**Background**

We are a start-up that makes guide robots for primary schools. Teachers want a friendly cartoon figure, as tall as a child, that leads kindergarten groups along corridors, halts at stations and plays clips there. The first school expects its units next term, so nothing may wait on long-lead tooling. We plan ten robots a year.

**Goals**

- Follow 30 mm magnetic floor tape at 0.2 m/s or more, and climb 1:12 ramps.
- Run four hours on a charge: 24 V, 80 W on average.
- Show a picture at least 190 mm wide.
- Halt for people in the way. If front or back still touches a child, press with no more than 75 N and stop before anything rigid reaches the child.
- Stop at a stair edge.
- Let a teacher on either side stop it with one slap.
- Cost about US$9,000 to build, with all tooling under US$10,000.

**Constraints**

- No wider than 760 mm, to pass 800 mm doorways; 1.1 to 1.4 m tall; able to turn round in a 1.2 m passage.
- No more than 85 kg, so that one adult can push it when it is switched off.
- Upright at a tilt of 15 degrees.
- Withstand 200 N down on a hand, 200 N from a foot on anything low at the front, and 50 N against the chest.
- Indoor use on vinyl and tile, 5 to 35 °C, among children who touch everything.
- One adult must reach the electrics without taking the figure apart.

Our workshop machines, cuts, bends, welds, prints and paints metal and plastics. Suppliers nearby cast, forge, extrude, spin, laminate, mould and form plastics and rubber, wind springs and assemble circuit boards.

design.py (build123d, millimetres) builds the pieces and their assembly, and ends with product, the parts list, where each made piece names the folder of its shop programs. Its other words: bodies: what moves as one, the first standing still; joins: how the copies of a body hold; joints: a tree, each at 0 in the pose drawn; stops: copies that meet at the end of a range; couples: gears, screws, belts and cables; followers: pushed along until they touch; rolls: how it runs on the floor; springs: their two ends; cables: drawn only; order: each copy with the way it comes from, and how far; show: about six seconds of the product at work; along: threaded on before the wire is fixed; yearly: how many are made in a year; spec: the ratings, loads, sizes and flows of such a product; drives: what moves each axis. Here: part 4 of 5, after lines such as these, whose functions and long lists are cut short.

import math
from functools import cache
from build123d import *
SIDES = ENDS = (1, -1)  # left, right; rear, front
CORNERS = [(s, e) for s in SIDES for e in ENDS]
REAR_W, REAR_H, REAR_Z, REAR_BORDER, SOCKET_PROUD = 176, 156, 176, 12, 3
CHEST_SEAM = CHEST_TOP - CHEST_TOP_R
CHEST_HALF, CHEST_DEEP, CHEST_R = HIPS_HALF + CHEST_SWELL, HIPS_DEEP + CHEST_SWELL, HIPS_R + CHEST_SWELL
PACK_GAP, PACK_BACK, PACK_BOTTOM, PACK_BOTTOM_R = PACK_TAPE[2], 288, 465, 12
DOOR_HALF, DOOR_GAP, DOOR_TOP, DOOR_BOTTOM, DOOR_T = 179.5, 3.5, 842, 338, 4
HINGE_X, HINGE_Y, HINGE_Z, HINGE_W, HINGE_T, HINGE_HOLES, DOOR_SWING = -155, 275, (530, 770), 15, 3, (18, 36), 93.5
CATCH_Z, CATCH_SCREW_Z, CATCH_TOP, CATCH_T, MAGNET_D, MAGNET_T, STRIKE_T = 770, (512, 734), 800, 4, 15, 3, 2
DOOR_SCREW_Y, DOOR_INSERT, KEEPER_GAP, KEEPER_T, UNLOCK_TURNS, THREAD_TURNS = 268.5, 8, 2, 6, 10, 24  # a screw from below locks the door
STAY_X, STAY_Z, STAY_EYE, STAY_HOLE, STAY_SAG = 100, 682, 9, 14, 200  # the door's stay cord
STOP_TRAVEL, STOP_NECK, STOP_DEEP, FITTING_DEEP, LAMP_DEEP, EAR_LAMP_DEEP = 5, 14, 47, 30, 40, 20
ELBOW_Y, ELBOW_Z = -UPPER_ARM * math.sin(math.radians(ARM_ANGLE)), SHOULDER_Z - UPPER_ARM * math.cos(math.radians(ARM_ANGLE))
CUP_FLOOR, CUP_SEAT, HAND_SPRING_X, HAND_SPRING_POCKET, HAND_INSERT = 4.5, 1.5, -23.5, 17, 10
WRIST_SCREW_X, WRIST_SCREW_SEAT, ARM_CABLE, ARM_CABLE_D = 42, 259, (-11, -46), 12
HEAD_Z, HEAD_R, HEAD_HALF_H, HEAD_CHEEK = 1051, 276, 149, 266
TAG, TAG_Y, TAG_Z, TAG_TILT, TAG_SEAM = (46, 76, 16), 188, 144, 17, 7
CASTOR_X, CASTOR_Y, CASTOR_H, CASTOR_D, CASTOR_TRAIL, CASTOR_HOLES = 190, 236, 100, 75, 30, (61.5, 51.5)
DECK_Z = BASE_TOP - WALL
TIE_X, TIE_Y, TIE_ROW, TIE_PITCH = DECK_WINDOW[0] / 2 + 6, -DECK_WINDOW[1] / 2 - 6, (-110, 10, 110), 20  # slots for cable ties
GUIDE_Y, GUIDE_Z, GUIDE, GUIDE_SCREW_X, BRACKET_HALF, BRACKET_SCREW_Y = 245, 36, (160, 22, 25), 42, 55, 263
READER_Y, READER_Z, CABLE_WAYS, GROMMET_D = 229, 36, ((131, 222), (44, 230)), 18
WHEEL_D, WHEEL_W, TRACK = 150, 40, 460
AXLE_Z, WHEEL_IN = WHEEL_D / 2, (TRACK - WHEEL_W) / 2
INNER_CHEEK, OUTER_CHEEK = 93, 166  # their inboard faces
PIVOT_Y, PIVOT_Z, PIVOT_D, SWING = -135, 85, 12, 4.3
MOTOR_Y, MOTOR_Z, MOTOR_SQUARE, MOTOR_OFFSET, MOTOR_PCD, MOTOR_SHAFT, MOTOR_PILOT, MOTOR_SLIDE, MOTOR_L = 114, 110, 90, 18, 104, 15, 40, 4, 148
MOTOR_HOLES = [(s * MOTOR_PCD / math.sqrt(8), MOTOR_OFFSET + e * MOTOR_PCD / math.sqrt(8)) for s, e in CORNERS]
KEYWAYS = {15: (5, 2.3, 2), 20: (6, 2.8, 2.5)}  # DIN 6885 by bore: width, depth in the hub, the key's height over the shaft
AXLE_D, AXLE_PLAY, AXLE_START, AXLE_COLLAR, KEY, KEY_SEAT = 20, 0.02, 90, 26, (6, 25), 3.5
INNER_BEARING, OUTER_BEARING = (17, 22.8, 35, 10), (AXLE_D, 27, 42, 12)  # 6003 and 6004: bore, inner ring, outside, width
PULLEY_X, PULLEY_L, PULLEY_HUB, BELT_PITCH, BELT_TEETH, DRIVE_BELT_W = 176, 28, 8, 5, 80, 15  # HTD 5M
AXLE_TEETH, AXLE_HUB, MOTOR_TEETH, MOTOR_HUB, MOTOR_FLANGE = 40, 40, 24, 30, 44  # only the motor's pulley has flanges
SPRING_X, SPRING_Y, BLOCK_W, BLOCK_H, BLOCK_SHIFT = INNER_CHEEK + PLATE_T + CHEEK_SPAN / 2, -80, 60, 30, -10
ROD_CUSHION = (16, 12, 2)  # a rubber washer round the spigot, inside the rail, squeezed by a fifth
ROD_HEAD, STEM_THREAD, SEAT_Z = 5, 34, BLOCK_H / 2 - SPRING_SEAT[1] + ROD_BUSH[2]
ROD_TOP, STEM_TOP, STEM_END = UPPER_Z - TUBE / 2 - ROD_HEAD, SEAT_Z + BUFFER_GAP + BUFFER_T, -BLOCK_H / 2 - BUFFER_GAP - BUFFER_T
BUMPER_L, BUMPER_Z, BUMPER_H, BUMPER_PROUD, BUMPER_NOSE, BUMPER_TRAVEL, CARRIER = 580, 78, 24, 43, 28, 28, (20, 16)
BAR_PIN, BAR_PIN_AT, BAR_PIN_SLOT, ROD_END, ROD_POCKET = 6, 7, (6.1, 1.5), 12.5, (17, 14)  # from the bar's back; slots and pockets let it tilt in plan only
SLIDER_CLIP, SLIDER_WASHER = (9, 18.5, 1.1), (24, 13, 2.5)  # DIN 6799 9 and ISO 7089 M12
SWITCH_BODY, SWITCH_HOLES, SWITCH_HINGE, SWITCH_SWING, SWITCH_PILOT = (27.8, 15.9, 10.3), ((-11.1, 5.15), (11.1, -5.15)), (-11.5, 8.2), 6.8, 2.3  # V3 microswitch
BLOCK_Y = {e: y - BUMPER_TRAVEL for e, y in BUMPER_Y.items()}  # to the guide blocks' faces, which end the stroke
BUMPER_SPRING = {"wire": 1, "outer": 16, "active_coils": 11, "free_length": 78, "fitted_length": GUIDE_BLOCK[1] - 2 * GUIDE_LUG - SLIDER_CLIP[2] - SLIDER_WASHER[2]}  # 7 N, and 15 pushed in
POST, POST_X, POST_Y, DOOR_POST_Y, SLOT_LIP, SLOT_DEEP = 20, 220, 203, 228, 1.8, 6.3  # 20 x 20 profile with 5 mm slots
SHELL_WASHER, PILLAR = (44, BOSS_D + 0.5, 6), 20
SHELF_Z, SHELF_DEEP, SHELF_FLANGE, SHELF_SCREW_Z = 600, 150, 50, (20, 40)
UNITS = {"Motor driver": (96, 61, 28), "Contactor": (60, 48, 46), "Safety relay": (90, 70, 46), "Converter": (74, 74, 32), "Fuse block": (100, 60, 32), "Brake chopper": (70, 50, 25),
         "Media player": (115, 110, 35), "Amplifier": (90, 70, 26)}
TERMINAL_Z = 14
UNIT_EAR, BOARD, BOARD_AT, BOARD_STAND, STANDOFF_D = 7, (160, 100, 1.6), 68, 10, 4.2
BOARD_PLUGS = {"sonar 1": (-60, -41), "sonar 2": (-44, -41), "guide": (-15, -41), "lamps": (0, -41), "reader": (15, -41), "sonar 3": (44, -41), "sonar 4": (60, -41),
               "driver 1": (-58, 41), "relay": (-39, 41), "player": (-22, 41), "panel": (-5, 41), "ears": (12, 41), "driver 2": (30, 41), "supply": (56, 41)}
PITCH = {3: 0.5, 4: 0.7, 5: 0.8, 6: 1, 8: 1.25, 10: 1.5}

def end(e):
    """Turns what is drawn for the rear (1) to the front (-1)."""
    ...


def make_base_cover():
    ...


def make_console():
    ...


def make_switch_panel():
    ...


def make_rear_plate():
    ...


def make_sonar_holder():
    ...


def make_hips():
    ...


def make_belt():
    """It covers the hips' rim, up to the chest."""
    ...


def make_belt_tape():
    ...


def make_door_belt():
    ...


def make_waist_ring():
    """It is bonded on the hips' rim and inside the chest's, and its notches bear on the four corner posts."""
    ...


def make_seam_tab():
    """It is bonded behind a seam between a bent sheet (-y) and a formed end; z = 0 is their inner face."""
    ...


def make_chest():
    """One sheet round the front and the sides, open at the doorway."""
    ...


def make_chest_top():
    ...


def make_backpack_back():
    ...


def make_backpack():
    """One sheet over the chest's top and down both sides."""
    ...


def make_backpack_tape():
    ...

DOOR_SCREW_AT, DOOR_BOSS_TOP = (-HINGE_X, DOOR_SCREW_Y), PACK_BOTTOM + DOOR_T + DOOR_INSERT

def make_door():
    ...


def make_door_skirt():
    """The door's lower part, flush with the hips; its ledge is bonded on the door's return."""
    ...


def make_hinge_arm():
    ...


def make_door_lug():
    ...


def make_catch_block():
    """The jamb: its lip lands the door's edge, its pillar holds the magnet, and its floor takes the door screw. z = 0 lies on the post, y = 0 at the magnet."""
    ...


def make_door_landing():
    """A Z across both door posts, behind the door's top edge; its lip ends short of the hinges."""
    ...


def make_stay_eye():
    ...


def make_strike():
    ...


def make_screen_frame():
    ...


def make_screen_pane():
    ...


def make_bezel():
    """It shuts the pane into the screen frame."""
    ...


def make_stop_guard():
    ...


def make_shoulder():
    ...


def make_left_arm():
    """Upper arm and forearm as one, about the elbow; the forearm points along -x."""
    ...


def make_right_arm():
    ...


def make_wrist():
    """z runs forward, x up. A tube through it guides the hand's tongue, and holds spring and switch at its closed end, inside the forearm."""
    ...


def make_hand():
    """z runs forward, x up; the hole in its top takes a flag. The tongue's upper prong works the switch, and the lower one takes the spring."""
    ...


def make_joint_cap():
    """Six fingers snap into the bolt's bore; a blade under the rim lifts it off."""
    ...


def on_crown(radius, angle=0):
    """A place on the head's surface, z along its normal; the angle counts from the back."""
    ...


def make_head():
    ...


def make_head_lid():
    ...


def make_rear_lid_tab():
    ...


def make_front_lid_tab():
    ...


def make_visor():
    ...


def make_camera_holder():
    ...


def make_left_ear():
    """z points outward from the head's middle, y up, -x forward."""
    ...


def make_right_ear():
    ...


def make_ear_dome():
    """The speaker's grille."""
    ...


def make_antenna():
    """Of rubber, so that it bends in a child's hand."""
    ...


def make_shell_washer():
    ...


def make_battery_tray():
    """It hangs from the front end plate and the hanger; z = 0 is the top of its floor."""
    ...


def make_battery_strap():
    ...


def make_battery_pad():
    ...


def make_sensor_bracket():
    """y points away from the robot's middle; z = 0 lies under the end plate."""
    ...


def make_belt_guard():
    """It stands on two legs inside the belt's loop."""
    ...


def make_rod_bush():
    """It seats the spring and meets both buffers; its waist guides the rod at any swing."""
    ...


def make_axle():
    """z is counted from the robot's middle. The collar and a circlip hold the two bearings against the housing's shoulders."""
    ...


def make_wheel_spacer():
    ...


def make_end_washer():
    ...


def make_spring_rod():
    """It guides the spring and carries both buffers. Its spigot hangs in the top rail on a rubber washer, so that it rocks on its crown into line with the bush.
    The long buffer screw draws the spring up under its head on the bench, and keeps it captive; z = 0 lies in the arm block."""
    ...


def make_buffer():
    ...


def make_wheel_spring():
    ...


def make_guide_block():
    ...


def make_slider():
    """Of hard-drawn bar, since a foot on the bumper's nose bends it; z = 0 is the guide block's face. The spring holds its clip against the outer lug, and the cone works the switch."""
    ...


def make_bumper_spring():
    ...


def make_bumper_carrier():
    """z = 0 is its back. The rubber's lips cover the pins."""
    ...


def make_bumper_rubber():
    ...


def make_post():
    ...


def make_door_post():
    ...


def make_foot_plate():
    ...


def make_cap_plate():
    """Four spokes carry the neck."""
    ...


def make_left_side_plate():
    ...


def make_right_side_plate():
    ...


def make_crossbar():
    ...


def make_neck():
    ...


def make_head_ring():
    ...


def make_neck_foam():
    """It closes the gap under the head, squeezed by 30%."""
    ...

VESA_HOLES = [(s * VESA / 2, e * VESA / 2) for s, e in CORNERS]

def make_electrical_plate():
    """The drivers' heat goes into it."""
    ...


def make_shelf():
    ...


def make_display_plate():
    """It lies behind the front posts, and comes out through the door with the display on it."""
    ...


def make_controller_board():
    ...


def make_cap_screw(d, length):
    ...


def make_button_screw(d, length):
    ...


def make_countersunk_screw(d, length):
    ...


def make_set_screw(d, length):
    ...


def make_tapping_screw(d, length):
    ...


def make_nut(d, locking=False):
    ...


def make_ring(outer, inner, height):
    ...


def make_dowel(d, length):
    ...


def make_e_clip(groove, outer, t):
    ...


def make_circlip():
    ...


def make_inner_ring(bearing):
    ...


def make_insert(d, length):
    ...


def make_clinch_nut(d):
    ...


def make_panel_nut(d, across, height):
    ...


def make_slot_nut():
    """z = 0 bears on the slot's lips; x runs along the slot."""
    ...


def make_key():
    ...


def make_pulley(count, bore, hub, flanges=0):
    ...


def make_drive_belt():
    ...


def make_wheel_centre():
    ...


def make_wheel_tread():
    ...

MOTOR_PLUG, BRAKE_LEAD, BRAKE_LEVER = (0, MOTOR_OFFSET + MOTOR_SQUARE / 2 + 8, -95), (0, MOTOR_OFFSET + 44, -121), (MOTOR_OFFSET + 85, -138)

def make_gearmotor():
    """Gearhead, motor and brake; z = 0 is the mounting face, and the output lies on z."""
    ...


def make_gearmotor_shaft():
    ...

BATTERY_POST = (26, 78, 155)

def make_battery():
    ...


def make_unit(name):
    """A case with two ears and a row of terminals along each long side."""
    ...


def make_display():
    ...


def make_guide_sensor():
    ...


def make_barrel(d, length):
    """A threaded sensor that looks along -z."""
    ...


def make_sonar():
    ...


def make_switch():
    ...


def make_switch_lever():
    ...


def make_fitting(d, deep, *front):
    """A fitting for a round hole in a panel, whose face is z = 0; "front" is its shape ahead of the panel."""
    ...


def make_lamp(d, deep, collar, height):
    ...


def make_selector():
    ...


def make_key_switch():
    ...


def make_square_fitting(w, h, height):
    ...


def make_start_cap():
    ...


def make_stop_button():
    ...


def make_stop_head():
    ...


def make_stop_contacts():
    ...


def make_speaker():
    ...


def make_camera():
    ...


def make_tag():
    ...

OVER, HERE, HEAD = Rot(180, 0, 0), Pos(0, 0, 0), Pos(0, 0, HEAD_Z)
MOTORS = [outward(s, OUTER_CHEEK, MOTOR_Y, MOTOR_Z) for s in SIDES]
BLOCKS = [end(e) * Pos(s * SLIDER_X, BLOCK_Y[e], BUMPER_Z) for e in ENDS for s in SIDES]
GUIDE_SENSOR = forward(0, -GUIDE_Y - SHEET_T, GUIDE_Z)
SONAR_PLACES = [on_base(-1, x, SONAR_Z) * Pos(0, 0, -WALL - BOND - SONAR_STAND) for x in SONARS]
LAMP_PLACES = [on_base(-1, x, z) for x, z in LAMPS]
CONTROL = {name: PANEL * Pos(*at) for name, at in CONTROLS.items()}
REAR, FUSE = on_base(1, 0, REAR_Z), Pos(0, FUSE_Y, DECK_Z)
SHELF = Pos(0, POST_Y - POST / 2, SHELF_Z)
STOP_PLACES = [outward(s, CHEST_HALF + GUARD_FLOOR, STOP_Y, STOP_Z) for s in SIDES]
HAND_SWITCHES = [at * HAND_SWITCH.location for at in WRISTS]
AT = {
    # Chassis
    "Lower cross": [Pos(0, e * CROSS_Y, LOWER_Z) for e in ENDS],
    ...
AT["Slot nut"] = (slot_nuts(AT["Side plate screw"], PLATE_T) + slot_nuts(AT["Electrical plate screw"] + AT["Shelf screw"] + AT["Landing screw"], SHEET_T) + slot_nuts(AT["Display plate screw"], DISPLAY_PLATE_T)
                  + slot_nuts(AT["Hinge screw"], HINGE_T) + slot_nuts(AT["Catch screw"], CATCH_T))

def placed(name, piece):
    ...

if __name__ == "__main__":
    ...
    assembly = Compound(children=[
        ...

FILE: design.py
        *placed("Outer bearing ring", make_inner_ring(OUTER_BEARING)),  # Outer bearing ring
        *placed("Axle circlip", make_circlip()),  # Axle circlip
        *placed("Axle", make_axle()),  # Axle
        *placed("Pulley key", make_key()),  # Pulley key
        *placed("Wheel key", make_key()),  # Wheel key
        *placed("Axle pulley", make_pulley(AXLE_TEETH, AXLE_D, AXLE_HUB)),  # Axle pulley
        *placed("Axle pulley screw", make_set_screw(5, 8)),  # Axle pulley screw
        *placed("Wheel spacer", make_wheel_spacer()),  # Wheel spacer
        *placed("Wheel centre", make_wheel_centre()),  # Wheel centre
        *placed("Wheel tread", make_wheel_tread()),  # Wheel tread
        *placed("Wheel washer", make_end_washer()),  # Wheel washer
        *placed("Wheel screw", make_cap_screw(8, 20)),  # Wheel screw
        *placed("Gearmotor", make_gearmotor()),  # Gearmotor
        *placed("Gearmotor shaft", make_gearmotor_shaft()),  # Gearmotor shaft
        *placed("Gearmotor screw", make_cap_screw(6, 16)),  # Gearmotor screw
        *placed("Motor pulley", make_pulley(MOTOR_TEETH, MOTOR_SHAFT, MOTOR_HUB, MOTOR_FLANGE)),  # Motor pulley
        *placed("Motor pulley screw", make_set_screw(5, 6)),  # Motor pulley screw
        *placed("Drive belt", make_drive_belt()),  # Drive belt
        *placed("Belt guard", make_belt_guard()),  # Belt guard
        *placed("Belt guard screw", make_cap_screw(4, 8)),  # Belt guard screw
        *placed("Spring rod", make_spring_rod()),  # Spring rod
        *placed("Rod bush", make_rod_bush()),  # Rod bush
        *placed("Rod cushion", make_ring(*ROD_CUSHION)),  # Rod cushion
        *placed("Spring rod washer", make_ring(16, 8.4, 1.6)),  # Spring rod washer
        *placed("Spring rod screw", make_cap_screw(8, 20)),  # Spring rod screw
        *placed("Wheel spring", make_wheel_spring()),  # Wheel spring
        *placed("Upper buffer", make_buffer()),  # Upper buffer
        *placed("Lower buffer", make_buffer()),  # Lower buffer
        *placed("Buffer washer", make_end_washer()),  # Buffer washer
        *placed("Buffer screw", make_cap_screw(8, 35)),  # Buffer screw
        *placed("Battery tray", make_battery_tray()),  # Battery tray
        *placed("Tray screw", make_cap_screw(5, 10)),  # Tray screw
        *placed("Tray nut", make_clinch_nut(6)),  # Tray nut
        *placed("Battery", make_battery()),  # Battery
        *placed("Battery strap", make_battery_strap()),  # Battery strap
        *placed("Tray pad", make_battery_pad()),  # Tray pad
        *placed("Strap pad", make_battery_pad()),  # Strap pad
        *placed("Strap screw", make_cap_screw(6, 10)),  # Strap screw
        *placed("Guide block", make_guide_block()),  # Guide block
        *placed("Guide block screw", make_cap_screw(5, 40)),  # Guide block screw
        *placed("Rear slider", make_slider()),  # Rear slider
        *placed("Front slider", make_slider()),  # Front slider
        *placed("Slider washer", make_ring(*SLIDER_WASHER)),  # Slider washer
        *placed("Slider clip", make_e_clip(*SLIDER_CLIP)),  # Slider clip
        *placed("Bumper spring", make_bumper_spring()),  # Bumper spring
        *placed("Bumper carrier", make_bumper_carrier()),  # Bumper carrier
        *placed("Carrier pin", make_dowel(BAR_PIN, CARRIER[0])),  # Carrier pin
        *placed("Bumper rubber", make_bumper_rubber()),  # Bumper rubber
        *placed("Bumper switch", make_switch()),  # Bumper switch
        *placed("Bumper switch lever", make_switch_lever()),  # Bumper switch lever
        *placed("Bumper switch screw", make_tapping_screw(2.9, 16)),  # Bumper switch screw
        *placed("Sensor bracket", make_sensor_bracket()),  # Sensor bracket
        *placed("Bracket screw", make_button_screw(5, 8)),  # Bracket screw
        *placed("Guide sensor", make_guide_sensor()),  # Guide sensor
        *placed("Guide sensor screw", make_cap_screw(4, 30)),  # Guide sensor screw
        *placed("Guide sensor nut", make_nut(4, True)),  # Guide sensor nut
        *placed("Tag reader", make_barrel(18, 80)),  # Tag reader
        *placed("Tag reader nut", make_panel_nut(18, 24, 4)),  # Tag reader nut
        *placed("Drop sensor", make_barrel(12, 50)),  # Drop sensor
        *placed("Drop sensor nut", make_panel_nut(12, 17, 4)),  # Drop sensor nut
        *placed("Base cover", make_base_cover()),  # Base cover
        *placed("Console", make_console()),  # Console
        *placed("Switch panel", make_switch_panel()),  # Switch panel
        *placed("Panel insert", make_insert(4, 8)),  # Panel insert
        *placed("Panel screw", make_button_screw(4, 10)),  # Panel screw
        *placed("Ready lamp", make_lamp(16, FITTING_DEEP, 19, 9)),  # Ready lamp
        *placed("Fault lamp", make_lamp(16, FITTING_DEEP, 19, 9)),  # Fault lamp
        *placed("Mode selector", make_selector()),  # Mode selector
        *placed("Panel stop button", make_fitting(16, FITTING_DEEP, (10, 0), (10, 6), (7, 6), (7, 10), (15, 10, 1), (15, 21, 7))),  # Panel stop button
        *placed("Key switch", make_key_switch()),  # Key switch
        *placed("Battery meter", make_square_fitting(28, 19, 5)),  # Battery meter
        *placed("Start button", make_square_fitting(35, 29, 6)),  # Start button
        *placed("Start button cap", make_start_cap()),  # Start button cap
        *placed("Panel fitting nut", make_panel_nut(16, 19, 3)),  # Panel fitting nut
        *placed("Green lamp", make_lamp(22, LAMP_DEEP, 29, 12)),  # Green lamp
        *placed("Red lamp", make_lamp(22, LAMP_DEEP, 29, 12)),  # Red lamp
        *placed("Lamp nut", make_panel_nut(22, 26, 5)),  # Lamp nut
        *placed("Sonar holder", make_sonar_holder()),  # Sonar holder
        *placed("Sonar", make_sonar()),  # Sonar
        *placed("Sonar screw", make_tapping_screw(2.2, 6.5)),  # Sonar screw
        *placed("Rear plate", make_rear_plate()),  # Rear plate
        *placed("Rear plate screw", make_button_screw(4, 12)),  # Rear plate screw
        *placed("Rear plate nut", make_nut(4, True)),  # Rear plate nut
        *placed("Fuse holder", make_fitting(22, LAMP_DEEP, (14, 0), (14, 3), (11, 3), (11, 14, 2))),  # Fuse holder
        *placed("Fuse holder nut", make_panel_nut(22, 26, 5)),  # Fuse holder nut
        *placed("Charging socket", make_fitting(22, LAMP_DEEP, (14, 0), (14, SOCKET_PROUD, 1))),  # Charging socket
        *placed("Rear fitting nut", make_panel_nut(22, 26, 5)),  # Rear fitting nut
        *placed("Shell washer", make_shell_washer()),  # Shell washer
        *placed("Foot plate", make_foot_plate()),  # Foot plate
        *placed("Foot plate screw", make_cap_screw(8, 20)),  # Foot plate screw
        *placed("Post", make_post()),  # Post
        *placed("Door post", make_door_post()),  # Door post
        *placed("Post foot screw", make_countersunk_screw(5, 16)),  # Post foot screw
        *placed("Post top screw", make_cap_screw(5, 16)),  # Post top screw
        *placed("Cap plate", make_cap_plate()),  # Cap plate
        *placed("Left side plate", make_left_side_plate()),  # Left side plate
        *placed("Right side plate", make_right_side_plate()),  # Right side plate
        *placed("Side plate screw", make_countersunk_screw(5, 16)),  # Side plate screw
        *placed("Crossbar", make_crossbar()),  # Crossbar
        *placed("Neck", make_neck()),  # Neck
        *placed("Neck screw", make_cap_screw(6, 16)),  # Neck screw
        *placed("Pillar", make_panel_nut(5, 8, PILLAR)),  # Pillar
        *placed("Pillar screw", make_cap_screw(5, 12)),  # Pillar screw
        *placed("Electrical plate", make_electrical_plate()),  # Electrical plate
        *placed("Electrical plate screw", make_button_screw(5, 12)),  # Electrical plate screw
        *placed("Shelf", make_shelf()),  # Shelf
        *placed("Shelf screw", make_button_screw(5, 12)),  # Shelf screw
        *placed("Motor driver", make_unit("Motor driver")),  # Motor driver
        *placed("Contactor", make_unit("Contactor")),  # Contactor
        *placed("Safety relay", make_unit("Safety relay")),  # Safety relay
        *placed("Converter", make_unit("Converter")),  # Converter
        *placed("Fuse block", make_unit("Fuse block")),  # Fuse block
        *placed("Brake chopper", make_unit("Brake chopper")),  # Brake chopper
        *placed("Media player", make_unit("Media player")),  # Media player
        *placed("Amplifier", make_unit("Amplifier")),  # Amplifier
        *placed("Unit screw", make_button_screw(4, 8)),  # Unit screw
        *placed("Unit nut", make_clinch_nut(4)),  # Unit nut
        *placed("Board standoff", make_ring(STANDOFF_D, 3, BOARD_STAND)),  # Board standoff
        *placed("Controller board", make_controller_board()),  # Controller board
        *placed("Board screw", make_button_screw(3, 6)),  # Board screw
        *placed("Display plate", make_display_plate()),  # Display plate
        *placed("Display plate screw", make_button_screw(5, 12)),  # Display plate screw
        *placed("Display spacer", make_ring(8, 4.3, POST)),  # Display spacer
        *placed("Display", make_display()),  # Display
        *placed("Display screw", make_button_screw(4, 30)),  # Display screw
        *placed("Hips", make_hips()),  # Hips
        *placed("Belt", make_belt()),  # Belt
        *placed("Belt tape", make_belt_tape()),  # Belt tape
        *placed("Waist ring", make_waist_ring()),  # Waist ring
        *placed("Chest", make_chest()),  # Chest
        *placed("Chest top", make_chest_top()),  # Chest top
        *placed("Chest tab", make_seam_tab()),  # Chest tab
        *placed("Chest screw", make_button_screw(5, 12)),  # Chest screw
        *placed("Screen frame", make_screen_frame()),  # Screen frame
        *placed("Screen pane", make_screen_pane()),  # Screen pane
        *placed("Bezel", make_bezel()),  # Bezel
        *placed("Screen frame screw", make_button_screw(3, 16)),  # Screen frame screw
        *placed("Screen frame nut", make_nut(3, True)),  # Screen frame nut
        *placed("Backpack", make_backpack()),  # Backpack
        *placed("Backpack back", make_backpack_back()),  # Backpack back
        *placed("Backpack tab", make_seam_tab()),  # Backpack tab
        *placed("Backpack tape", make_backpack_tape()),  # Backpack tape
        *placed("Stop guard", make_stop_guard()),  # Stop guard
        *placed("Stop button", make_stop_button()),  # Stop button
        *placed("Stop button head", make_stop_head()),  # Stop button head
        *placed("Stop button contacts", make_stop_contacts()),  # Stop button contacts
        *placed("Stop button nut", make_panel_nut(22, 26, 5)),  # Stop button nut
        *placed("Door", make_door()),  # Door
        *placed("Door skirt", make_door_skirt()),  # Door skirt
        *placed("Door belt", make_door_belt()),  # Door belt
        *placed("Door insert", make_insert(4, DOOR_INSERT)),  # Door insert
        *placed("Door screw", make_button_screw(4, 20)),  # Door screw
        *placed("Door landing", make_door_landing()),  # Door landing
        *placed("Landing screw", make_button_screw(5, 12)),  # Landing screw
        *placed("Door lug", make_door_lug()),  # Door lug
        *placed("Hinge pin", make_dowel(5, 20)),  # Hinge pin
        *placed("Hinge arm", make_hinge_arm()),  # Hinge arm
        *placed("Hinge screw", make_button_screw(5, 12)),  # Hinge screw
        *placed("Catch block", make_catch_block()),  # Catch block
        *placed("Catch screw", make_button_screw(5, 16)),  # Catch screw
        *placed("Catch magnet", make_dowel(MAGNET_D, MAGNET_T)),  # Catch magnet
        *placed("Strike", make_strike()),  # Strike
        *placed("Stay eye", make_stay_eye()),  # Stay eye
        *placed("Shoulder", make_shoulder()),  # Shoulder
        *placed("Left arm", make_left_arm()),  # Left arm
        *placed("Right arm", make_right_arm()),  # Right arm
        *placed("Wrist", make_wrist()),  # Wrist
        *placed("Wrist insert", make_insert(4, 8)),  # Wrist insert
        *placed("Wrist screw", make_button_screw(4, 16)),  # Wrist screw
        *placed("Hand switch", make_switch()),  # Hand switch
        *placed("Hand switch lever", make_switch_lever()),  # Hand switch lever
        *placed("Hand switch screw", make_tapping_screw(2.9, 16)),  # Hand switch screw
        *placed("Hand spring", make_bumper_spring()),  # Hand spring
        *placed("Hand insert", make_insert(5, HAND_INSERT)),  # Hand insert
        *placed("Hand stop screw", make_cap_screw(5, 65)),  # Hand stop screw
        *placed("Hand", make_hand()),  # Hand
        *placed("Arm washer", make_ring(20, 10.5, 2)),  # Arm washer
        *placed("Arm bolt", make_cap_screw(10, 55)),  # Arm bolt
        *placed("Joint cap", make_joint_cap()),  # Joint cap
        *placed("Neck foam", make_neck_foam()),  # Neck foam
        *placed("Head", make_head()),  # Head
        *placed("Head ring", make_head_ring()),  # Head ring
        *placed("Head screw", make_cap_screw(6, 20)),  # Head screw
        *placed("Head lid", make_head_lid()),  # Head lid
        *placed("Rear lid tab", make_rear_lid_tab()),  # Rear lid tab
        *placed("Front lid tab", make_front_lid_tab()),  # Front lid tab
        *placed("Lid insert", make_insert(3, 6)),  # Lid insert
        *placed("Lid screw", make_countersunk_screw(3, 10)),  # Lid screw
        *placed("Radio tag", make_tag()),  # Radio tag
        *placed("Visor", make_visor()),  # Visor
        *placed("Camera holder", make_camera_holder()),  # Camera holder
        *placed("Camera", make_camera()),  # Camera
        *placed("Camera screw", make_tapping_screw(2.2, 6.5)),  # Camera screw
        *placed("Left ear", make_left_ear()),  # Left ear
        *placed("Right ear", make_right_ear()),  # Right ear
        *placed("Ear insert", make_insert(4, 8)),  # Ear insert
        *placed("Ear screw", make_button_screw(4, 12)),  # Ear screw
        *placed("Speaker", make_speaker()),  # Speaker
        *placed("Ear dome", make_ear_dome()),  # Ear dome
        *placed("Ear lamp", make_lamp(8, EAR_LAMP_DEEP, 13, 6)),  # Ear lamp
        *placed("Antenna", make_antenna()),  # Antenna
        *placed("Slot nut", make_slot_nut()),  # Slot nut
    ])


# ---- The product

WHITE, NAVY, SKY, YELLOW, ORANGE, PURPLE, BLACK = (colour + " paint" for colour in ("#f1f0e8", "#12389c", "#35a3e0", "#dfe02c", "#e8621c", "#8a55b4", "#24262a"))
STEEL, ALLOY, SHEET, SHELL, PRINTED = "mild steel S235", "aluminium 6061-T6", "aluminium 5052-H32", "ABS", "PA12"


def made(material, finish, *names, folder=None):
    return {name: {"folder": folder or name.lower().replace(" ", "_"), "material": material, "finish": finish} for name in names}


def standard(size, *names):
    return {name: {"bought": size} for name in names}


def bought(title, material, finish, grams, *threads, **more):
    return {"bought": title, "material": material, "finish": finish, "grams": grams, **({"threads": list(threads)} if threads else {}), **more}


def female(d, start, stop, pitch=None):
    return {"male": False, "d": d, "pitch": pitch or PITCH[d], "from": list(start), "to": list(stop)}


def barrel(d, pitch, start, stop, male=True):
    return {"male": male, "d": d, "pitch": pitch, "from": [0, 0, start], "to": [0, 0, stop]}


def fitting(title, finish, grams, d=16, deep=FITTING_DEEP):
    return bought(title, "PC", finish, grams, barrel(d, 1 if d == 16 else 1.5, 0, 6 - deep))


def pulley(teeth, bore, hub, kind, grams):
    return bought(f"timing pulley HTD 5M, {teeth} teeth, 15 mm belt, {kind}, bore {bore}, keyway", "aluminium 6061", "aluminium", grams, female(5, (bore / 2 + KEYWAYS[bore][1], 0, PULLEY_HUB / 2), (hub / 2, 0, PULLEY_HUB / 2)))


CASTOR = "light swivel castor with a 75 polyurethane wheel, 100 high, for 75 kg"
GEARMOTOR = "brushless gear motor 24 V 100 W, 3000 rpm rated, 4000 at most, 15:1 parallel gearhead 90 square, Hall sensors, spring-applied brake 0.4 N m with a spring-return hand release that cannot latch"
WHEEL, SWITCH = "drive wheel 150 x 40, polyurethane on aluminium, bore 20 H7 with keyway", "roller microswitch, V3 case, normally closed, 5 A"
START, STOP_BUTTON = "square push button 16 mm, momentary, amber, 12 V", "mushroom emergency stop switch for a 22 hole, latching, two break contacts, 6 A"

PIECES = {
    **made(STEEL, BLACK, "Lower cross", "Side tube", "Upright", "Upper cross", "Top rail", "End plate", "Deck", "Deck boss", "Pivot lug", "Tray hanger", "Wheel guard", "Battery strap"),
    **made("steel DC01", BLACK, "Battery tray"),
    **made(STEEL, "zinc steel", "Wheel washer", "Buffer washer", folder="end_washer"),
    **made(STEEL, "zinc steel", "Strike"),
    **made("steel C45", "blackened steel", "Axle"),
    **made("stainless steel 303", "stainless steel", "Pivot pin"),
    **made("hard-drawn stainless steel 316", "stainless steel", "Rear slider", "Front slider", folder="slider"),
    **made("stainless steel 304", "stainless steel", "Hinge arm"),
    **made("spring steel", "blackened steel", "Wheel spring"),
    **made("spring steel", "blackened steel", "Bumper spring", "Hand spring", folder="bumper_spring"),
    **made(ALLOY, BLACK, "Bumper carrier"),
    **made(ALLOY, "aluminium", "Inner cheek", "Outer cheek", "Arm block", "Axle housing", "Wheel spacer", "Spring rod", "Foot plate", "Cap plate", "Left side plate", "Right side plate", "Crossbar", "Neck", "Head ring"),
    **made("aluminium 6063-T6", "aluminium", "Post", "Door post"),
    **made(SHEET, "aluminium", "Sensor bracket", "Electrical plate", "Shelf", "Display plate", "Door landing"),
    **made(SHEET, BLACK, "Switch panel", "Rear plate"),
    **made("acetal (POM)", "black plastic", "Guide block"),
    **made("rubber NR", "black rubber", "Upper buffer", "Lower buffer", folder="buffer"),
    **made("rubber EPDM", "black rubber", "Bumper rubber", "Shell washer"),
    **made("rubber EPDM", "#8a55b4 rubber", "Antenna"),
    **made("foam", "black", "Tray pad", "Strap pad", folder="battery_pad"),
    **made("foam", "white", "Neck foam"),
    **made("FR4", "green", "Controller board"),
    **made(SHELL, NAVY, "Base cover"), **made(SHELL, WHITE, "Hips", "Chest", "Chest top"), **made(SHELL, ORANGE, "Backpack", "Backpack back"), **made(SHELL, "white plastic", "Waist ring"), **made("PA6", WHITE, "Head"),
    **made("ABS", ORANGE, "Door"), **made("ABS", SKY, "Belt", "Door belt"),
    **made("acrylic", "#10131c plastic", "Visor"), **made("acrylic", "clear", "Screen pane"),
    **made(PRINTED, NAVY, "Console"), **made(PRINTED, WHITE, "Door skirt", "Head lid", "Left arm", "Right arm"),
    **made(PRINTED, SKY, "Screen frame", "Wrist", "Joint cap", "Left ear", "Right ear"), **made(PRINTED, YELLOW, "Shoulder", "Hand", "Stop guard"),
    **made(PRINTED, PURPLE, "Bezel", "Ear dome"),
    **made(PRINTED, "white plastic", "Belt guard", "Sonar holder", "Door lug", "Stay eye", "Catch block", "Rear lid tab", "Front lid tab", "Camera holder", "Rod bush"),
    **made(SHELL, "white plastic", "Chest tab", "Backpack tab", folder="seam_tab"),
    **standard("ISO4017 M8x20", "Castor bolt"), **standard("BEARING 6003", "Inner bearing", "Inner bearing ring"), **standard("BEARING 6004", "Outer bearing", "Outer bearing ring"),
    **standard("ISO7040 M8", "Castor nut"), **standard("ISO10511 M4", "Guide sensor nut", "Rear plate nut"), **standard("ISO10511 M3", "Screen frame nut"),
    **standard("ISO4762 M4x8", "Belt guard screw"), **standard("ISO4762 M4x30", "Guide sensor screw"), **standard("ISO4762 M5x12", "Pillar screw"), **standard("ISO4762 M5x16", "Post top screw", "Housing screw"), **standard("ISO4762 M5x40", "Guide block screw"),
    **standard("ISO4762 M5x10", "Tray screw"), **standard("ISO4762 M6x10", "Strap screw"), **standard("ISO4762 M6x16", "Cheek screw", "Gearmotor screw", "Neck screw"), **standard("ISO4762 M6x20", "Head screw"),
    **standard("ISO4762 M8x20", "Wheel screw", "Spring rod screw", "Foot plate screw"), **standard("ISO4762 M8x35", "Buffer screw"), **standard("ISO4762 M10x55", "Arm bolt"), **standard("ISO7089 M10", "Arm washer"),
    **standard("ISO7089 M8", "Spring rod washer"), **standard("ISO7089 M12", "Slider washer"), **standard("ISO4762 M5x65", "Hand stop screw"), **standard("ISO7380 M4x16", "Wrist screw"),
    **standard("ISO7380 M3x6", "Board screw"), **standard("ISO7380 M3x16", "Screen frame screw"), **standard("ISO7380 M4x8", "Unit screw"), **standard("ISO7380 M4x30", "Display screw"), **standard("ISO7380 M4x10", "Panel screw"),
    **standard("ISO7380 M4x12", "Rear plate screw", "Ear screw"), **standard("ISO7380 M4x20", "Door screw"), **standard("ISO7380 M5x8", "Bracket screw"),
    **standard("ISO7380 M5x16", "Catch screw"), **standard("ISO7380 M5x12", "Chest screw", "Electrical plate screw", "Shelf screw", "Display plate screw", "Hinge screw", "Landing screw"),
    **standard("ISO10642 M3x10", "Lid screw"), **standard("ISO10642 M5x16", "Post foot screw", "Side plate screw"),
    **standard("ISO4026 M5x8", "Axle pulley screw"), **standard("ISO4026 M5x6", "Motor pulley screw"),
    **standard("TAPPING 2.2x6.5", "Sonar screw", "Camera screw"), **standard("TAPPING 2.9x16", "Bumper switch screw", "Hand switch screw"),
    **standard("ISO2338 6x16", "Cheek dowel"), **standard("ISO2338 5x20", "Hinge pin"), **standard("ISO2338 6x20", "Carrier pin"), **standard("DIN6799 9", "Pivot clip", "Slider clip"),
    **standard("INSERT M3x6", "Lid insert"), **standard("INSERT M4x8", "Panel insert", "Ear insert", "Door insert", "Wrist insert"), **standard("INSERT M5x10", "Hand insert"), **standard("CLINCH M4", "Unit nut"), **standard("CLINCH M6", "Tray nut"),
    **standard("STANDOFF M3x10", "Board standoff"), **standard("MAGNET 15x3", "Catch magnet"),
    **{name: bought("parallel key DIN6885 A 6 x 6 x 25, steel C45", "steel C45", "bright steel", 6.7) for name in ("Pulley key", "Wheel key")},
    **{name: bought("panel nut M22 x 1.5", "PA6", "black plastic", 1.5, barrel(22, 1.5, 0, 5, False)) for name in ("Lamp nut", "Rear fitting nut", "Fuse holder nut", "Stop button nut")},
    "Panel fitting nut": bought("panel nut M16 x 1", "brass", "nickel", 2.6, barrel(16, 1, 0, 3, False)),
    "Tag reader nut": bought("sensor nut M18 x 1", "brass", "nickel", 8, barrel(18, 1, 0, 4, False)),
    "Drop sensor nut": bought("sensor nut M12 x 1", "brass", "nickel", 4.5, barrel(12, 1, 0, 4, False)),
    "Slot nut": bought("T-slot nut for profile, slot 5, M5, drop-in with ball, steel", "zinc steel", "zinc steel", 2.2, barrel(5, PITCH[5], 0.8, -3.7, False)),
    "Pillar": bought("brass spacer pillar 20 long, tapped M5 right through", "brass", "nickel", 6, barrel(5, PITCH[5], 0, PILLAR, False)),
    "Display spacer": bought("aluminium round spacer M4 x 20, plain, outside 8", "aluminium", "aluminium", 1.9),
    "Grommet": bought("quick-fit open grommet, 13 bore, for an 18 hole in 5 mm plate", "rubber", "black rubber", 2.4),
    "Pivot bush": bought("flanged plain bush 12 x 14 x 6, flange 20, plastic", "filled pa6 with solid lubricant", "dark grey plastic", 0.6),
    "Pivot shim": bought("shim ring DIN 988 12 x 18, thickness picked to suit, 1.8 nominal", "steel", "bright steel", 2),
    "Rod cushion": bought("flat rubber washer 12 x 16 x 2, 60 Shore A", "rubber", "black rubber", 0.2),
    "Castor plate": bought(CASTOR, "zinc steel", "zinc steel", 153),
    "Castor fork": bought(CASTOR, "zinc steel", "zinc steel", 194),
    "Castor wheel": bought(CASTOR, "polyurethane", "grey", 87),
    "Axle circlip": bought("shaft circlip DIN 471 17 x 1, groove 16.2 x 1.1", "spring steel", "blackened spring steel", 0.83, flexible=True),
    "Axle pulley": pulley(AXLE_TEETH, AXLE_D, AXLE_HUB, "no flanges", 155),
    "Motor pulley": pulley(MOTOR_TEETH, MOTOR_SHAFT, MOTOR_HUB, "two flanges", 57),
    "Drive belt": bought("timing belt round-tooth 5 mm, 15 wide, endless, 400 long, 80 teeth", "rubber", "black rubber", 20, flexible=True),
    "Belt tape": bought("double-sided acrylic foam tape 12 x 2", "foam", "grey", 27),
    "Backpack tape": bought("double-sided acrylic foam tape 25 x 3", "foam", "grey", 5),
    "Wheel centre": bought(WHEEL, "aluminium", "aluminium", 560),
    "Wheel tread": bought(WHEEL, "polyurethane", "#b5541c rubber", 205),
    "Gearmotor": bought(GEARMOTOR, "aluminium", "dark grey paint", 3100, *[female(6, (x, y, 0), (x, y, -14)) for x, y in MOTOR_HOLES]),
    "Gearmotor shaft": bought(GEARMOTOR, "steel C45", "bright steel", 95),
    "Battery": bought("sealed lead-acid battery 12 V 20 Ah, 181 x 77 x 167, M5 terminals", "ABS", "dark grey plastic", 5800),
    "Motor driver": bought("brushless motor driver 24 V, 10 A, 20 A peak, Hall inputs, inrush limiter, an enable input for each direction, two preset speed limits, speed pulse output, bus to 36 V", "aluminium", "black paint", 190),
    "Contactor": bought("DC contactor 24 V 50 A, 24 V coil, with mirror contact", "PA6", "grey plastic", 190),
    "Safety relay": bought("programmable two-channel safety relay 24 V, 20 inputs, two of them speed monitors, 8 outputs of 2 A, 4 signal outputs", "PC", "yellow plastic", 260),
    "Converter": bought("DC-DC converter 24 V to 12 V 10 A, 120 W, remote on-off", "aluminium", "aluminium", 270),
    "Fuse block": bought("blade fuse block 32 V, four ways with negative bus, fuses 20, 7.5, 7.5 and 2 A", "PA6", "black plastic", 150),
    "Brake chopper": bought("shunt regulator for a 24 V drive bus, clamps at 28 V, 10 A, with its resistor, 50 W, 250 W for 10 s", "aluminium", "aluminium", 150),
    "Media player": bought("media player 12 V 15 W, HDMI, USB, 5 V serial control", "aluminium", "black paint", 380),
    "Amplifier": bought("stereo audio amplifier 12 V, 2 x 3 W", "aluminium", "aluminium", 130),
    "Display": bought("10.1 inch open-frame monitor 12 V 8 W, HDMI, VESA 75", "glass", "#c9d3e6 plastic", 850, *[female(4, (x, y, 0), (x, y, 8)) for x, y in VESA_HOLES]),
    "Guide sensor": bought("magnetic tape guide sensor 160 mm, 12 V, output 0 to 5 V", "aluminium", "black paint", 170),
    "Tag reader": bought("RFID read head M18 x 80, 12 V, range 45 mm, 5 V serial", "brass", "nickel", 70, barrel(18, 1, 1, 74)),
    "Drop sensor": bought("diffuse photoelectric sensor M12 x 50, 24 V, 120 mm with background suppression, PNP, light on", "brass", "nickel", 22, barrel(12, 1, 1, 44)),
    "Sonar": bought("ultrasonic ranging module HC-SR04, 5 V", "FR4", "aluminium", 8.5, inside="black"),
    **{name: bought(SWITCH, "pbt", "black plastic", 6.1) for name in ("Bumper switch", "Hand switch")},
    **{name: bought(SWITCH, "stainless steel 304", "stainless steel", 0.84) for name in ("Bumper switch lever", "Hand switch lever")},
    "Ready lamp": fitting("signal lamp 16 mm, LED, 24 V, green", "#1fd06a plastic", 9),
    "Fault lamp": fitting("signal lamp 16 mm, LED, 24 V, red", "#c0281e plastic", 9),
    "Mode selector": fitting("selector switch 16 mm, 2 positions, one pole, 3 A", "black plastic", 11),
    "Panel stop button": fitting("mushroom emergency stop switch for a 16 hole, latching, two break contacts, 3 A", "#c0281e plastic", 18),
    "Key switch": fitting("panel key switch 16 mm, 3 positions (push, off, run), key free at off only and at most 25 out of its lock, three poles, 3 A", "dark grey plastic", 24),
    "Battery meter": fitting("panel voltmeter 16 mm, 8 to 60 V, red digits", "#a01820 plastic", 12),
    "Start button": fitting(START, "white plastic", 13),
    "Start button cap": bought(START, "PC", "#e8951c plastic", 1.5),
    "Green lamp": fitting("signal lamp 22 mm, LED, 12 V, green", "#1fd06a plastic", 18, 22, LAMP_DEEP),
    "Red lamp": fitting("signal lamp 22 mm, LED, 12 V, red", "#c0281e plastic", 18, 22, LAMP_DEEP),
    "Fuse holder": fitting("panel fuse holder 22 mm with 10 x 38 fuse, 25 A", "black plastic", 26, 22, LAMP_DEEP),
    "Charging socket": fitting("flush charging socket 22 mm, 3 poles with drive inhibit, 24 V 5 A", "black plastic", 24, 22, LAMP_DEEP),
    "Stop button": bought(STOP_BUTTON, "PA6", "black plastic", 12, barrel(22, 1.5, 0, -STOP_NECK)),
    "Stop button head": bought(STOP_BUTTON, "PC", "#c0281e plastic", 12),
    "Stop button contacts": bought(STOP_BUTTON, "PA6", "grey plastic", 26),
    "Speaker": bought("loudspeaker 57 x 17, 4 ohm, 3 W", "zinc steel", "black", 50),
    "Ear lamp": bought("panel indicator lamp 8 mm, LED, 12 V DC, blue-white", "PC", "#cfe2ff plastic", 3),
    "Camera": bought("USB camera module 34 x 34, 5 V", "FR4", "black plastic", 12),
    "Radio tag": bought("active radio tag with its own coin cell", "ABS", "white plastic", 38),
}


def copies(*names, side=0, end=0):
    """The names of those pieces' copies; all, or those on one side or at one end."""
    return [f"{name}-{k}" for name in names for k, at in enumerate(AT[name], 1) if side * at.position.X >= 0 and end * at.position.Y >= 0]


def one(name, side=0, end=0):
    return copies(name, side=side, end=end)[0]


def place_of(copy):
    name, k = copy.rsplit("-", 1)
    return AT[name][int(k) - 1]


def point(at, *local):
    return list((at * Pos(*local)).position)


def way(at, *local):
    return [round(v, 4) for v in (at * Pos(*local)).position - at.position]


def joined(kind, name, *hosts):
    """Each copy with its own host; the hosts share the copies out in their order."""
    pieces, hosts = copies(name), copies(*hosts)
    return [[piece, hosts[k * len(hosts) // len(pieces)], kind] for k, piece in enumerate(pieces)]


# ---- Bodies and joints

HAND_OF, END_OF = {1: "left", -1: "right"}, {1: "rear", -1: "front"}
BODIES, JOINTS, STOPS, COUPLES, FOLLOWERS, SPRINGS, DRIVES, ROLLING = {"frame": []}, [], [], [], [], [], [], []


def joint(name, kind, on, pieces, at, axis, **more):
    BODIES[name] = pieces
    JOINTS.append({"name": name, "type": kind, "on": on, "moves": name, "at": list(at), "axis": list(axis), **more})


def stop(name, at, *between):
    STOPS.append({"joint": name, "at": at, "between": list(between)})

def switch_lever(name, lever, cam):
    at = place_of(lever)
    joint(name, "hinge", "frame", [lever], point(at, *SWITCH_HINGE, SWITCH_BODY[2] / 2), way(at, 0, 0, -1), range=[0, SWITCH_SWING])
    FOLLOWERS.append({"joint": name, "between": [lever, cam], "toward": -1})


def return_spring(spring, body):
    at = place_of(spring)
    SPRINGS.append({"copy": spring, "from": ["frame", point(at, 0, 0, 0)], "to": [body, point(at, 0, 0, BUMPER_SPRING["fitted_length"])]})


for s, hand in HAND_OF.items():
    arm, wheel, motor = hand + " swing arm", hand + " wheel", hand + " motor"
    joint(arm, "hinge", "frame", copies("Inner cheek", "Outer cheek", "Arm block", "Rod bush", "Cheek dowel", "Cheek screw", "Pivot bush", "Axle housing", "Housing screw", "Inner bearing", "Outer bearing", "Gearmotor", "Gearmotor screw", "Drive belt", "Belt guard", "Belt guard screw", side=s),
          (s * SPRING_X, PIVOT_Y, PIVOT_Z), (1, 0, 0), range=[-SWING, SWING])  # the wheel follows dips and ridges in the floor
    joint(wheel, "hinge", arm, [f"Axle-{SIDES.index(s) + 1}"] + copies("Inner bearing ring", "Outer bearing ring", "Axle circlip", "Pulley key", "Wheel key", "Axle pulley", "Axle pulley screw", "Wheel spacer", "Wheel centre", "Wheel tread", "Wheel washer", "Wheel screw", side=s),
          (s * TRACK / 2, 0, AXLE_Z), (1, 0, 0))
    joint(motor, "hinge", arm, copies("Gearmotor shaft", "Motor pulley", "Motor pulley screw", side=s), (s * OUTER_CHEEK, MOTOR_Y, MOTOR_Z), (1, 0, 0))
    stop(arm, SWING, one("Rod bush", s), one("Upper buffer", s))
    stop(arm, -SWING, one("Rod bush", s), one("Lower buffer", s))
    SPRINGS.append({"copy": one("Wheel spring", s), "from": ["frame", [s * SPRING_X, SPRING_Y, ROD_TOP]], "to": [arm, [s * SPRING_X, SPRING_Y, PIVOT_Z + SEAT_Z]]})
    COUPLES.append({"follows": motor, "drive": wheel, "between": [one("Motor pulley", s), one("Axle pulley", s)], "belt": one("Drive belt", s)})
    DRIVES.append({"joint": wheel, "by": [one("Gearmotor", s), one("Gearmotor shaft", s)], "rated": 6.8, "peak": 11.5, "speed": 156, "brake": True})
    ROLLING.append([wheel, one("Wheel tread", s)])
for s, e in CORNERS:
    castor = f"{END_OF[e]} {HAND_OF[s]} castor"
    joint(castor, "hinge", "frame", copies("Castor fork", side=s, end=e), (s * CASTOR_X, e * CASTOR_Y, CASTOR_H), (0, 0, 1))
    joint(castor + " wheel", "hinge", castor, copies("Castor wheel", side=s, end=e), place_of(one("Castor wheel", s, e)).position, (1, 0, 0))
    ROLLING.append([castor + " wheel", one("Castor wheel", s, e)])
for e, name in END_OF.items():
    bumper, slider_name = name + " bumper", name.capitalize() + " slider"
    joint(bumper, "slide", "frame", copies(slider_name, "Slider washer", "Slider clip", "Bumper carrier", "Carrier pin", "Bumper rubber", end=e), (0, e * BLOCK_Y[e], BUMPER_Z), (0, -e, 0), range=[0, BUMPER_TRAVEL])
    stop(bumper, 0, one("Slider clip", 1, e), one("Guide block", 1, e))
    stop(bumper, BUMPER_TRAVEL, one("Bumper carrier", end=e), one("Guide block", 1, e))
    for s, hand in HAND_OF.items():
        switch_lever(f"{name} {hand} switch", one("Bumper switch lever", s, e), one(slider_name, s))
        return_spring(one("Bumper spring", s, e), bumper)
for s, side in HAND_OF.items():
    hand = side + " hand"
    joint(hand, "slide", "frame", copies("Hand", "Hand insert", "Hand stop screw", side=s), place_of(one("Wrist", s)).position, (0, 1, 0), range=[0, BUMPER_TRAVEL])
    stop(hand, 0, one("Hand stop screw", s), one("Wrist", s))
    stop(hand, BUMPER_TRAVEL, one("Hand", s), one("Wrist", s))
    switch_lever(hand + " switch", one("Hand switch lever", s), one("Hand", s))
    return_spring(one("Hand spring", s), hand)
# The door has no handle: its screw is undone from below, and a blade in its seam pulls it off the magnet. Its weight keeps it on the pins.
joint("door", "hinge", "frame", copies("Door", "Door skirt", "Door belt", "Door insert", "Door lug", "Hinge pin", "Strike", "Stay eye"), (HINGE_X, HINGE_Y, HINGE_Z[0]), (0, 0, 1), range=[0, DOOR_SWING], holds_by=["Catch magnet-1", "Strike-1"], lifts_off=True,
      after={"door screw": 360 * UNLOCK_TURNS})
joint("door screw", "screw", "door", ["Door screw-1"], (*DOOR_SCREW_AT, PACK_BOTTOM), (0, 0, -1), pitch=PITCH[4], range=[0, 360 * THREAD_TURNS], comes_out=True)
stop("door screw", 0, "Door screw-1", "Door-1")
stop("door", 0, "Strike-1", "Catch magnet-1")
stop("door", DOOR_SWING, "Door-1", "Hinge arm-1")
for s, hand in HAND_OF.items():
    mushroom = one("Stop button head", s)
    joint(hand + " stop button", "slide", "frame", [mushroom], place_of(mushroom).position, (-s, 0, 0), range=[0, STOP_TRAVEL], holds_by=[mushroom, one("Stop button", s)])

JOINS = [
    # MIG fillet welds
    *[[one("Lower cross", end=e), one("Side tube", s), "weld"] for s, e in CORNERS],
    *[[one("Upright", s, e), one(name, end=e), "weld"] for s, e in CORNERS for name in ("Lower cross", "Upper cross")],
    *[[one("Top rail", s), one("Upper cross", end=e), "weld"] for s, e in CORNERS],
    *joined("weld", "End plate", "Lower cross"), *joined("weld", "Upper cross", "Deck"), *joined("weld", "Top rail", "Deck"), *[[one("Deck boss", s, e), one("Upper cross", end=e), "weld"] for s, e in CORNERS],
    *[[lug, one("Lower cross", end=-1), "weld"] for lug in copies("Pivot lug")], ["Tray hanger-1", "End plate-1", "weld"], *joined("weld", "Wheel guard", "Side tube"),
    *joined("press", "Cheek dowel", "Arm block"), *joined("press", "Carrier pin", "Rear slider", "Front slider"), *joined("press", "Inner bearing ring", "Axle"), *joined("press", "Outer bearing ring", "Axle"),
    *[[bush, cheek_name, "press"] for s in SIDES for bush, cheek_name in zip(copies("Pivot bush", side=s), copies("Inner cheek", "Outer cheek", side=s))],
    *joined("press", "Tray nut", "Battery tray"), *joined("press", "Board standoff", "Electrical plate"),
    *[[nut, host, "press"] for e, host in ((-1, "Electrical plate-1"), (1, "Shelf-1")) for nut in copies("Unit nut", end=e)],
    *joined("press", "Panel insert", "Console"), *joined("press", "Door insert", "Door skirt"), *joined("press", "Ear insert", "Left ear", "Right ear"), *joined("press", "Lid insert", "Rear lid tab", "Front lid tab"),
    *joined("press", "Wrist insert", "Wrist"), *joined("press", "Hand insert", "Hand"),
    *[[cap, host, "snap"] for cap, host in zip(copies("Joint cap"), ("Shoulder-1", "Left arm-1", "Shoulder-2", "Right arm-1"))],
    # Medium thread lock, which a key undoes. Every other screw that goes into metal without a lock nut has it too, and is not listed
    *joined("glue", "Wheel screw", "Axle"), *joined("glue", "Axle pulley screw", "Axle pulley"), *joined("glue", "Motor pulley screw", "Motor pulley"),
    *joined("glue", "Spring rod screw", "Spring rod"), *joined("glue", "Buffer screw", "Spring rod"), *joined("glue", "Hand stop screw", "Hand insert"),
    # Cyanoacrylate on rubber, contact adhesive on foam
    *joined("glue", "Upper buffer", "Spring rod"), *joined("glue", "Lower buffer", "Buffer washer"), *joined("glue", "Bumper rubber", "Bumper carrier"), *joined("glue", "Antenna", "Left ear", "Right ear"),
    *joined("glue", "Tray pad", "Battery tray"), *joined("glue", "Strap pad", "Battery strap"), *joined("glue", "Neck foam", "Chest top"),
    # Foam tape on primed faces
    *[join for host in ("Hips", "Belt") for join in joined("glue", "Belt tape", host)], *joined("glue", "Backpack tape", "Backpack"),
    *[[tape, "Chest top-1" if place_of(tape).position.Z > CHEST_SEAM else "Chest-1", "glue"] for tape in copies("Backpack tape")],
    # Two-part methacrylate on primed faces
    *joined("glue", "Console", "Base cover"), *joined("glue", "Sonar holder", "Base cover"), *joined("glue", "Rod bush", "Arm block"),
    *joined("glue", "Chest top", "Chest"), *joined("glue", "Backpack back", "Backpack"),
    *[join for name, hosts in (("Chest tab", ("Chest", "Chest top")), ("Backpack tab", ("Backpack", "Backpack back")), ("Waist ring", ("Hips", "Chest"))) for host in hosts for join in joined("glue", name, host)],
    *joined("glue", "Screen pane", "Screen frame"), *joined("glue", "Bezel", "Screen frame"), *joined("glue", "Stop guard", "Chest"),
    *joined("glue", "Door skirt", "Door"), *joined("glue", "Door belt", "Door skirt"), *joined("glue", "Door lug", "Door"), *joined("glue", "Hinge pin", "Door lug"),
    *joined("glue", "Strike", "Door"), *joined("glue", "Stay eye", "Door"), *joined("glue", "Catch magnet", "Catch block"),
    *joined("glue", "Shoulder", "Left arm", "Right arm"),
    *joined("glue", "Visor", "Head"), *joined("glue", "Camera holder", "Head"), *joined("glue", "Rear lid tab", "Head"), *joined("glue", "Front lid tab", "Head"),
    *joined("glue", "Radio tag", "Head lid"), *[join for name in ("Speaker", "Ear dome", "Ear lamp") for join in joined("glue", name, "Left ear", "Right ear")],
]

# ---- Cables
# 24 V: two 12 V 20 Ah batteries in series, 25 A fuse on the deck, 4 mm2 to the fuse block. The charging socket (5 A, outside charger) has a 7.5 A way of the block.
# 24 V drive rail, 20 A fuse: contactor, two motor drivers, 2.5 mm2. Each driver limits its inrush, and feeds its gear motor's phases and Hall sensors through one cable.
#   The brake chopper lies across the drivers' side of the contactor: whatever the motors generate, in a stop or when pushed, that side stays under 28 V.
# Stop circuit, 24 V 1.3 A, 2 A fuse: at "run", one pole of the key switch feeds the safety relay and the voltmeter. The relay works the contactor, the brakes, the panel's two lamps,
# and on each driver the two enables and the speed limit.
#   Any stop button, the charging socket's third pole, or a gap in the board's RUN pulses: enables off, contactor open, and the brakes close by their springs.
#   The two chest buttons lie in series in each channel and share two inputs. With two for the panel's button, six switches, four drop sensors, two speeds, socket, RUN, CLEAR and mirror contact, all 20 are used.
#   The contactor's mirror contact must close before the relay starts again; the enables stop the drives even if it has welded.
#   The relay counts both drivers' speed pulses, and stops everything above 0.215 m/s. No signal raises the drivers' preset of 0.204; in reverse, and over the first 0.3 m after it or after switch-on, the relay picks their lower one.
#   A bumper's or a hand's switch, or a drop sensor that loses the floor: the brakes close, and that direction stays barred. The other is freed again at standstill, so that the robot backs off.
#   The board halts the robot, and drops CLEAR, when a sonar sees anything within 0.3 m, which is 0.24 ahead of the hands. Without CLEAR the relay bars forward travel.
# Brakes, 24 V 0.3 A each: the key switch's second pole feeds them from the relay at "run", and straight from the 2 A fuse at "push", where the drives are dead.
# A battery too flat to drive still lifts them. The hand releases, for service, spring back when let go, so the robot cannot run with a brake left off.
# 12 V 10 A, 7.5 A fuse ahead of it: the converter, turned on by the key switch's third pole, feeds display, player, amplifier and controller board (1 A fuse).
# 5 V, 0.2 A: from the board's regulator to its processor and the four sonars. The board reads guide sensor, tag reader, start button, selector and which end the relay has barred,
# gives speed and direction to the drivers, switches the lamps on feet and ears and starts the player's clips. The player feeds the camera by USB.

CABLES = []


def cable(d, *points, finish="black rubber", first="frame"):
    ways = [list((Vector(b) - Vector(a)).normalized()) for a, b in zip([points[0], *points[:-2], points[-2]], [*points[1:], points[-1]])]
    CABLES.append({"d": d, "finish": finish, "through": [["frame" if k else first, list(p), w] for k, (p, w) in enumerate(zip(points, ways))]})


def terminal(name, k, e, copy=0):
    """The last two points to a unit's k-th terminal in its upper or rear (1) or its other (-1) row."""
    at, v = AT[name][copy], e * (UNITS[name][1] / 2 - 4)
    return [point(at, 7.5 * k, v, UNITS[name][2] + 22), point(at, 7.5 * k, v, TERMINAL_Z - 2)]


def plug(name):
    return [point(AT["Controller board"][0], *BOARD_PLUGS[name], z) for z in (45, BOARD[2])]


def tail(at, deep, lead=22):
    """The first two points from the back of a fitting."""
    return [point(at, 0, 0, -deep), point(at, 0, 0, -deep - lead)]


def rise(to, side=0):
    """From the front, or from the rear along one side under the deck, past its tie slots and up through its window to a terminal."""
    x, edge = max(-80, min(80, to[0][0])), TIE_Y + 13
    rear = [(side * 95, 205, 238), (side * 102, 160, 250), *[(side * TIE_X, y, DECK_Z - 8) for y in TIE_ROW[::-1]], (side * 92, edge + 12, DECK_Z - 8), (side * 80, edge + 3, DECK_Z + 12)]
    return [*(rear if side else [(x, -205, 238), (x, -168, 246), (x, edge, DECK_Z)]), (x, -125, 322), (x, -95, to[0][2] - 45), *to]


def link(d, start, stop, finish="black rubber"):
    cable(d, *start[::-1], [(a + b) / 2 + c for a, b, c in zip(start[0], stop[0], (0, 22, 0))], *stop, finish=finish)


RED, GREY = "red rubber", "grey rubber"
POLES = [[point(at, BATTERY_POST[0], e * BATTERY_POST[1], BATTERY_POST[2] + up) for up in (0, 32)] for at in AT["Battery"] for e in ENDS]  # plus, minus of each
cable(5, *POLES[1], (0, POLES[1][1][1], 246), *POLES[2][::-1], finish=RED)
cable(5, *POLES[0], (40, 58, 254), (8, 86, 236), (-2, 112, 212), *tail(FUSE * Pos(-4, 0), LAMP_DEEP, 20)[::-1], finish=RED)
cable(5, *tail(FUSE * Pos(4, 0), LAMP_DEEP, 20), (30, 152, 210), (72, 168, 226), *rise(terminal("Fuse block", -3, -1), 1)[1:], finish=RED)
cable(5, *POLES[3], (-70, 0, 262), (-90, -60, 290), (-40, -100, 370), *terminal("Fuse block", 3, -1))
cable(6, *tail(AT["Charging socket"][0], LAMP_DEEP, 30), *rise(terminal("Fuse block", 1, -1), -1))
cable(3, *tail(AT["Charging socket"][0] * Pos(6, 0), LAMP_DEEP, 30), *rise(terminal("Safety relay", 2, 1), -1), finish=GREY)
link(5, terminal("Fuse block", -1, -1), terminal("Contactor", 0, -1), RED)
link(4, terminal("Contactor", 2, 1), terminal("Brake chopper", 2, -1), RED)
link(4, terminal("Fuse block", -1, 1), terminal("Brake chopper", 0, -1))
link(5, terminal("Fuse block", 3, 1), terminal("Converter", -3, -1))
link(3, terminal("Fuse block", -3, 1), terminal("Safety relay", 3, -1))
link(3, terminal("Safety relay", 1, -1), terminal("Contactor", -2, 1))
link(3, terminal("Safety relay", 3, 1), plug("relay"), GREY)
link(4, terminal("Converter", -3, 1), plug("supply"))
for k, (s, hand) in enumerate(HAND_OF.items()):
    link(6, terminal("Contactor", -3 * s, -1), terminal("Motor driver", 3 * s, -1, k), RED)
    link(4, terminal("Fuse block", -2 * s, -1), terminal("Motor driver", 2 * s, -1, k))
    link(3.5, terminal("Motor driver", 0, 1, k), plug(f"driver {k + 1}"), GREY)
    link(3.5, terminal("Motor driver", 3 * s, 1, k), terminal("Safety relay", -2 * k, -1), GREY)
    cable(8, point(MOTORS[k], *MOTOR_PLUG), point(MOTORS[k] * Pos(0, 30, 0), *MOTOR_PLUG), (s * 85, 60, 250), (s * 92, TIE_ROW[1], DECK_Z), (s * 105, -40, 318), (s * 120, -90, 335), *terminal("Motor driver", -2 * s, -1, k), first=hand + " swing arm")
    cable(3, point(MOTORS[k], *BRAKE_LEAD), point(MOTORS[k] * Pos(0, 30, 0), *BRAKE_LEAD), (s * 70, 70, 235), (s * 86, TIE_ROW[1], 250), (s * 88, TIE_ROW[0], 250), (s * 40, -195, 236), *tail(CONTROL["key"], FITTING_DEEP)[::-1], finish=GREY, first=hand + " swing arm")
    forearm = [(s * x, ELBOW_Y + y, ELBOW_Z + z) for x, y, z in ((274, -24, -6), (270, -20, -27), (261, -13, -43), (CHEST_HALF, *ARM_CABLE), (226, -10, -47))]
    cable(3, *[point(HAND_SWITCHES[k], SWITCH_BODY[0] / 2 + lead, 0, SWITCH_BODY[2] / 2) for lead in (8, 32)], *forearm, (s * 170, -110, 560), *terminal("Safety relay", 3 * s, 1), finish=GREY)
    amplifier = terminal("Amplifier", s, -1)[::-1]
    neck = [(s * 9, 50, 800), (s * 9, 12, 850), (s * 9, 8, 915), (s * 120, 4, 1010), (s * 235, 3, HEAD_Z - 2)]
    cable(2.5, *amplifier, *neck, (s * 264, 3, HEAD_Z - 5), (s * 270.5, 2, HEAD_Z - 14), point(AT["Speaker"][k], 0, -19, -9.5))
    cable(2, *tail(AT["Ear lamp"][k], EAR_LAMP_DEEP, 18), (s * 272, -28, HEAD_Z), (s * 268, -8, HEAD_Z + 1), (s * 255, -4, HEAD_Z + 2), *[(x, -y, z) for x, y, z in neck[::-1]], (s * 9, -95, 640), *plug("ears"), finish=GREY)
for k, at in enumerate(SONAR_PLACES):
    cable(3, point(at, 8, 0, -9), point(at, 8, 0, -35), *rise(plug("sonar " + "2134"[k])), finish=GREY)
for at in LAMP_PLACES:
    cable(3, *tail(at, LAMP_DEEP, 14), (0.9 * at.position.X, -262, at.position.Z + 45), *rise(plug("lamps")), finish=GREY)
for k, (at, (s, e)) in enumerate(zip(AT["Drop sensor"], CORNERS)):
    cable(3, point(at, 0, 0, 50), point(at, 0, 0, 85), (s * 170, e * 250, 215), *rise(terminal("Safety relay", k - 2, 1), s * (e > 0)), finish=GREY)
for name, to in (("ready", terminal("Safety relay", -1, -1)), ("fault", terminal("Safety relay", -1, -1)), ("mode", plug("panel")), ("start", plug("panel")), ("stop", terminal("Safety relay", -3, -1)),
                 ("key", terminal("Fuse block", 2, 1)), ("key", terminal("Converter", 0, -1)), ("key", terminal("Safety relay", 2, -1)), ("meter", terminal("Safety relay", 2, -1))):
    cable(3, *tail(CONTROL[name], FITTING_DEEP), *rise(to), finish=GREY)
for k, (block, switch) in enumerate(zip(BLOCKS, AT["Bumper switch"])):
    e, (x, y) = ENDS[k // 2], CABLE_WAYS[k % 2]
    hole = end(e) * Pos(SIDES[k % 2] * x, y, CASTOR_H)
    cable(3, point(switch, -9, -16, SWITCH_BODY[2] / 2), point(hole, 0, -3, -13), point(hole, 0, 0, 3), point(hole, 0, 0, 60), *rise(terminal("Safety relay", k - 2, 1), SIDES[k % 2] * (e > 0)), finish=GREY)
GUIDE_WAY = (CABLE_WAYS[0][0], -CABLE_WAYS[0][1])
cable(4, point(GUIDE_SENSOR, GUIDE[0] / 2, 0, GUIDE[1] / 2), (104, -254, 42), (118, -228, 68), (*GUIDE_WAY, CASTOR_H), (*GUIDE_WAY, 160), *rise(plug("guide")), finish=GREY)
cable(4, point(AT["Tag reader"][0], 0, 0, 80), point(AT["Tag reader"][0], 0, 0, 130), *rise(plug("reader")), finish=GREY)
SHELF_EDGE = SHELF.position.Y - SHELF_DEEP - 25
for d, start, to in ((4, terminal("Converter", 1, 1), terminal("Media player", -3, -1)), (4, terminal("Converter", 2, 1), terminal("Amplifier", -3, -1)), (3, plug("player"), terminal("Media player", 0, -1))):
    cable(d, *start[::-1], (to[0][0], -40, 600), (to[0][0], SHELF_EDGE, 660), *to)
link(3, terminal("Media player", -3, 1), terminal("Amplifier", 3, 1))
cable(4, *terminal("Converter", 3, 1)[::-1], (-130, -105, 640), (-115, -170, 725), point(AT["Display"][0], -115, 0, 0))
cable(6, *terminal("Media player", 3, -1)[::-1], (105, -20, 715), (115, -160, 742), point(AT["Display"][0], 115, 0, 0))
cable(3.5, point(AT["Camera"][0], 0, 0, -1.6), point(AT["Camera"][0], 0, 0, -60), (0, -30, 980), (0, 0, 915), (0, 3, 855), (15, 45, 800), *terminal("Media player", 1, -1))
for s, at in zip(SIDES, STOP_PLACES):
    cable(4, *tail(at, STOP_DEEP, 30), (s * 160, 20, 700), (s * 160, -90, 580), *terminal("Safety relay", -3, 1), finish=GREY)
LANYARD = [point(HEAD * on_crown(radius, angle), 0, 0, 4) for radius, angle in ((244, 0), (262, -1), (273, 0), (275.5, 3), (273, 6), (262, 5), (246, 0.5))]  # the tag's cord hangs down the back of the head
cable(2, point(AT["Radio tag"][0], 0, TAG[1] / 2, 5), *LANYARD, finish="grey fabric")
STAY = [(STAY_X, PACK_BACK - DOOR_T - STAY_EYE, STAY_Z + z) for z in (4, -30)]  # a polyester cord from the door's eye, hanging slack, and knotted behind a hole in the catch block
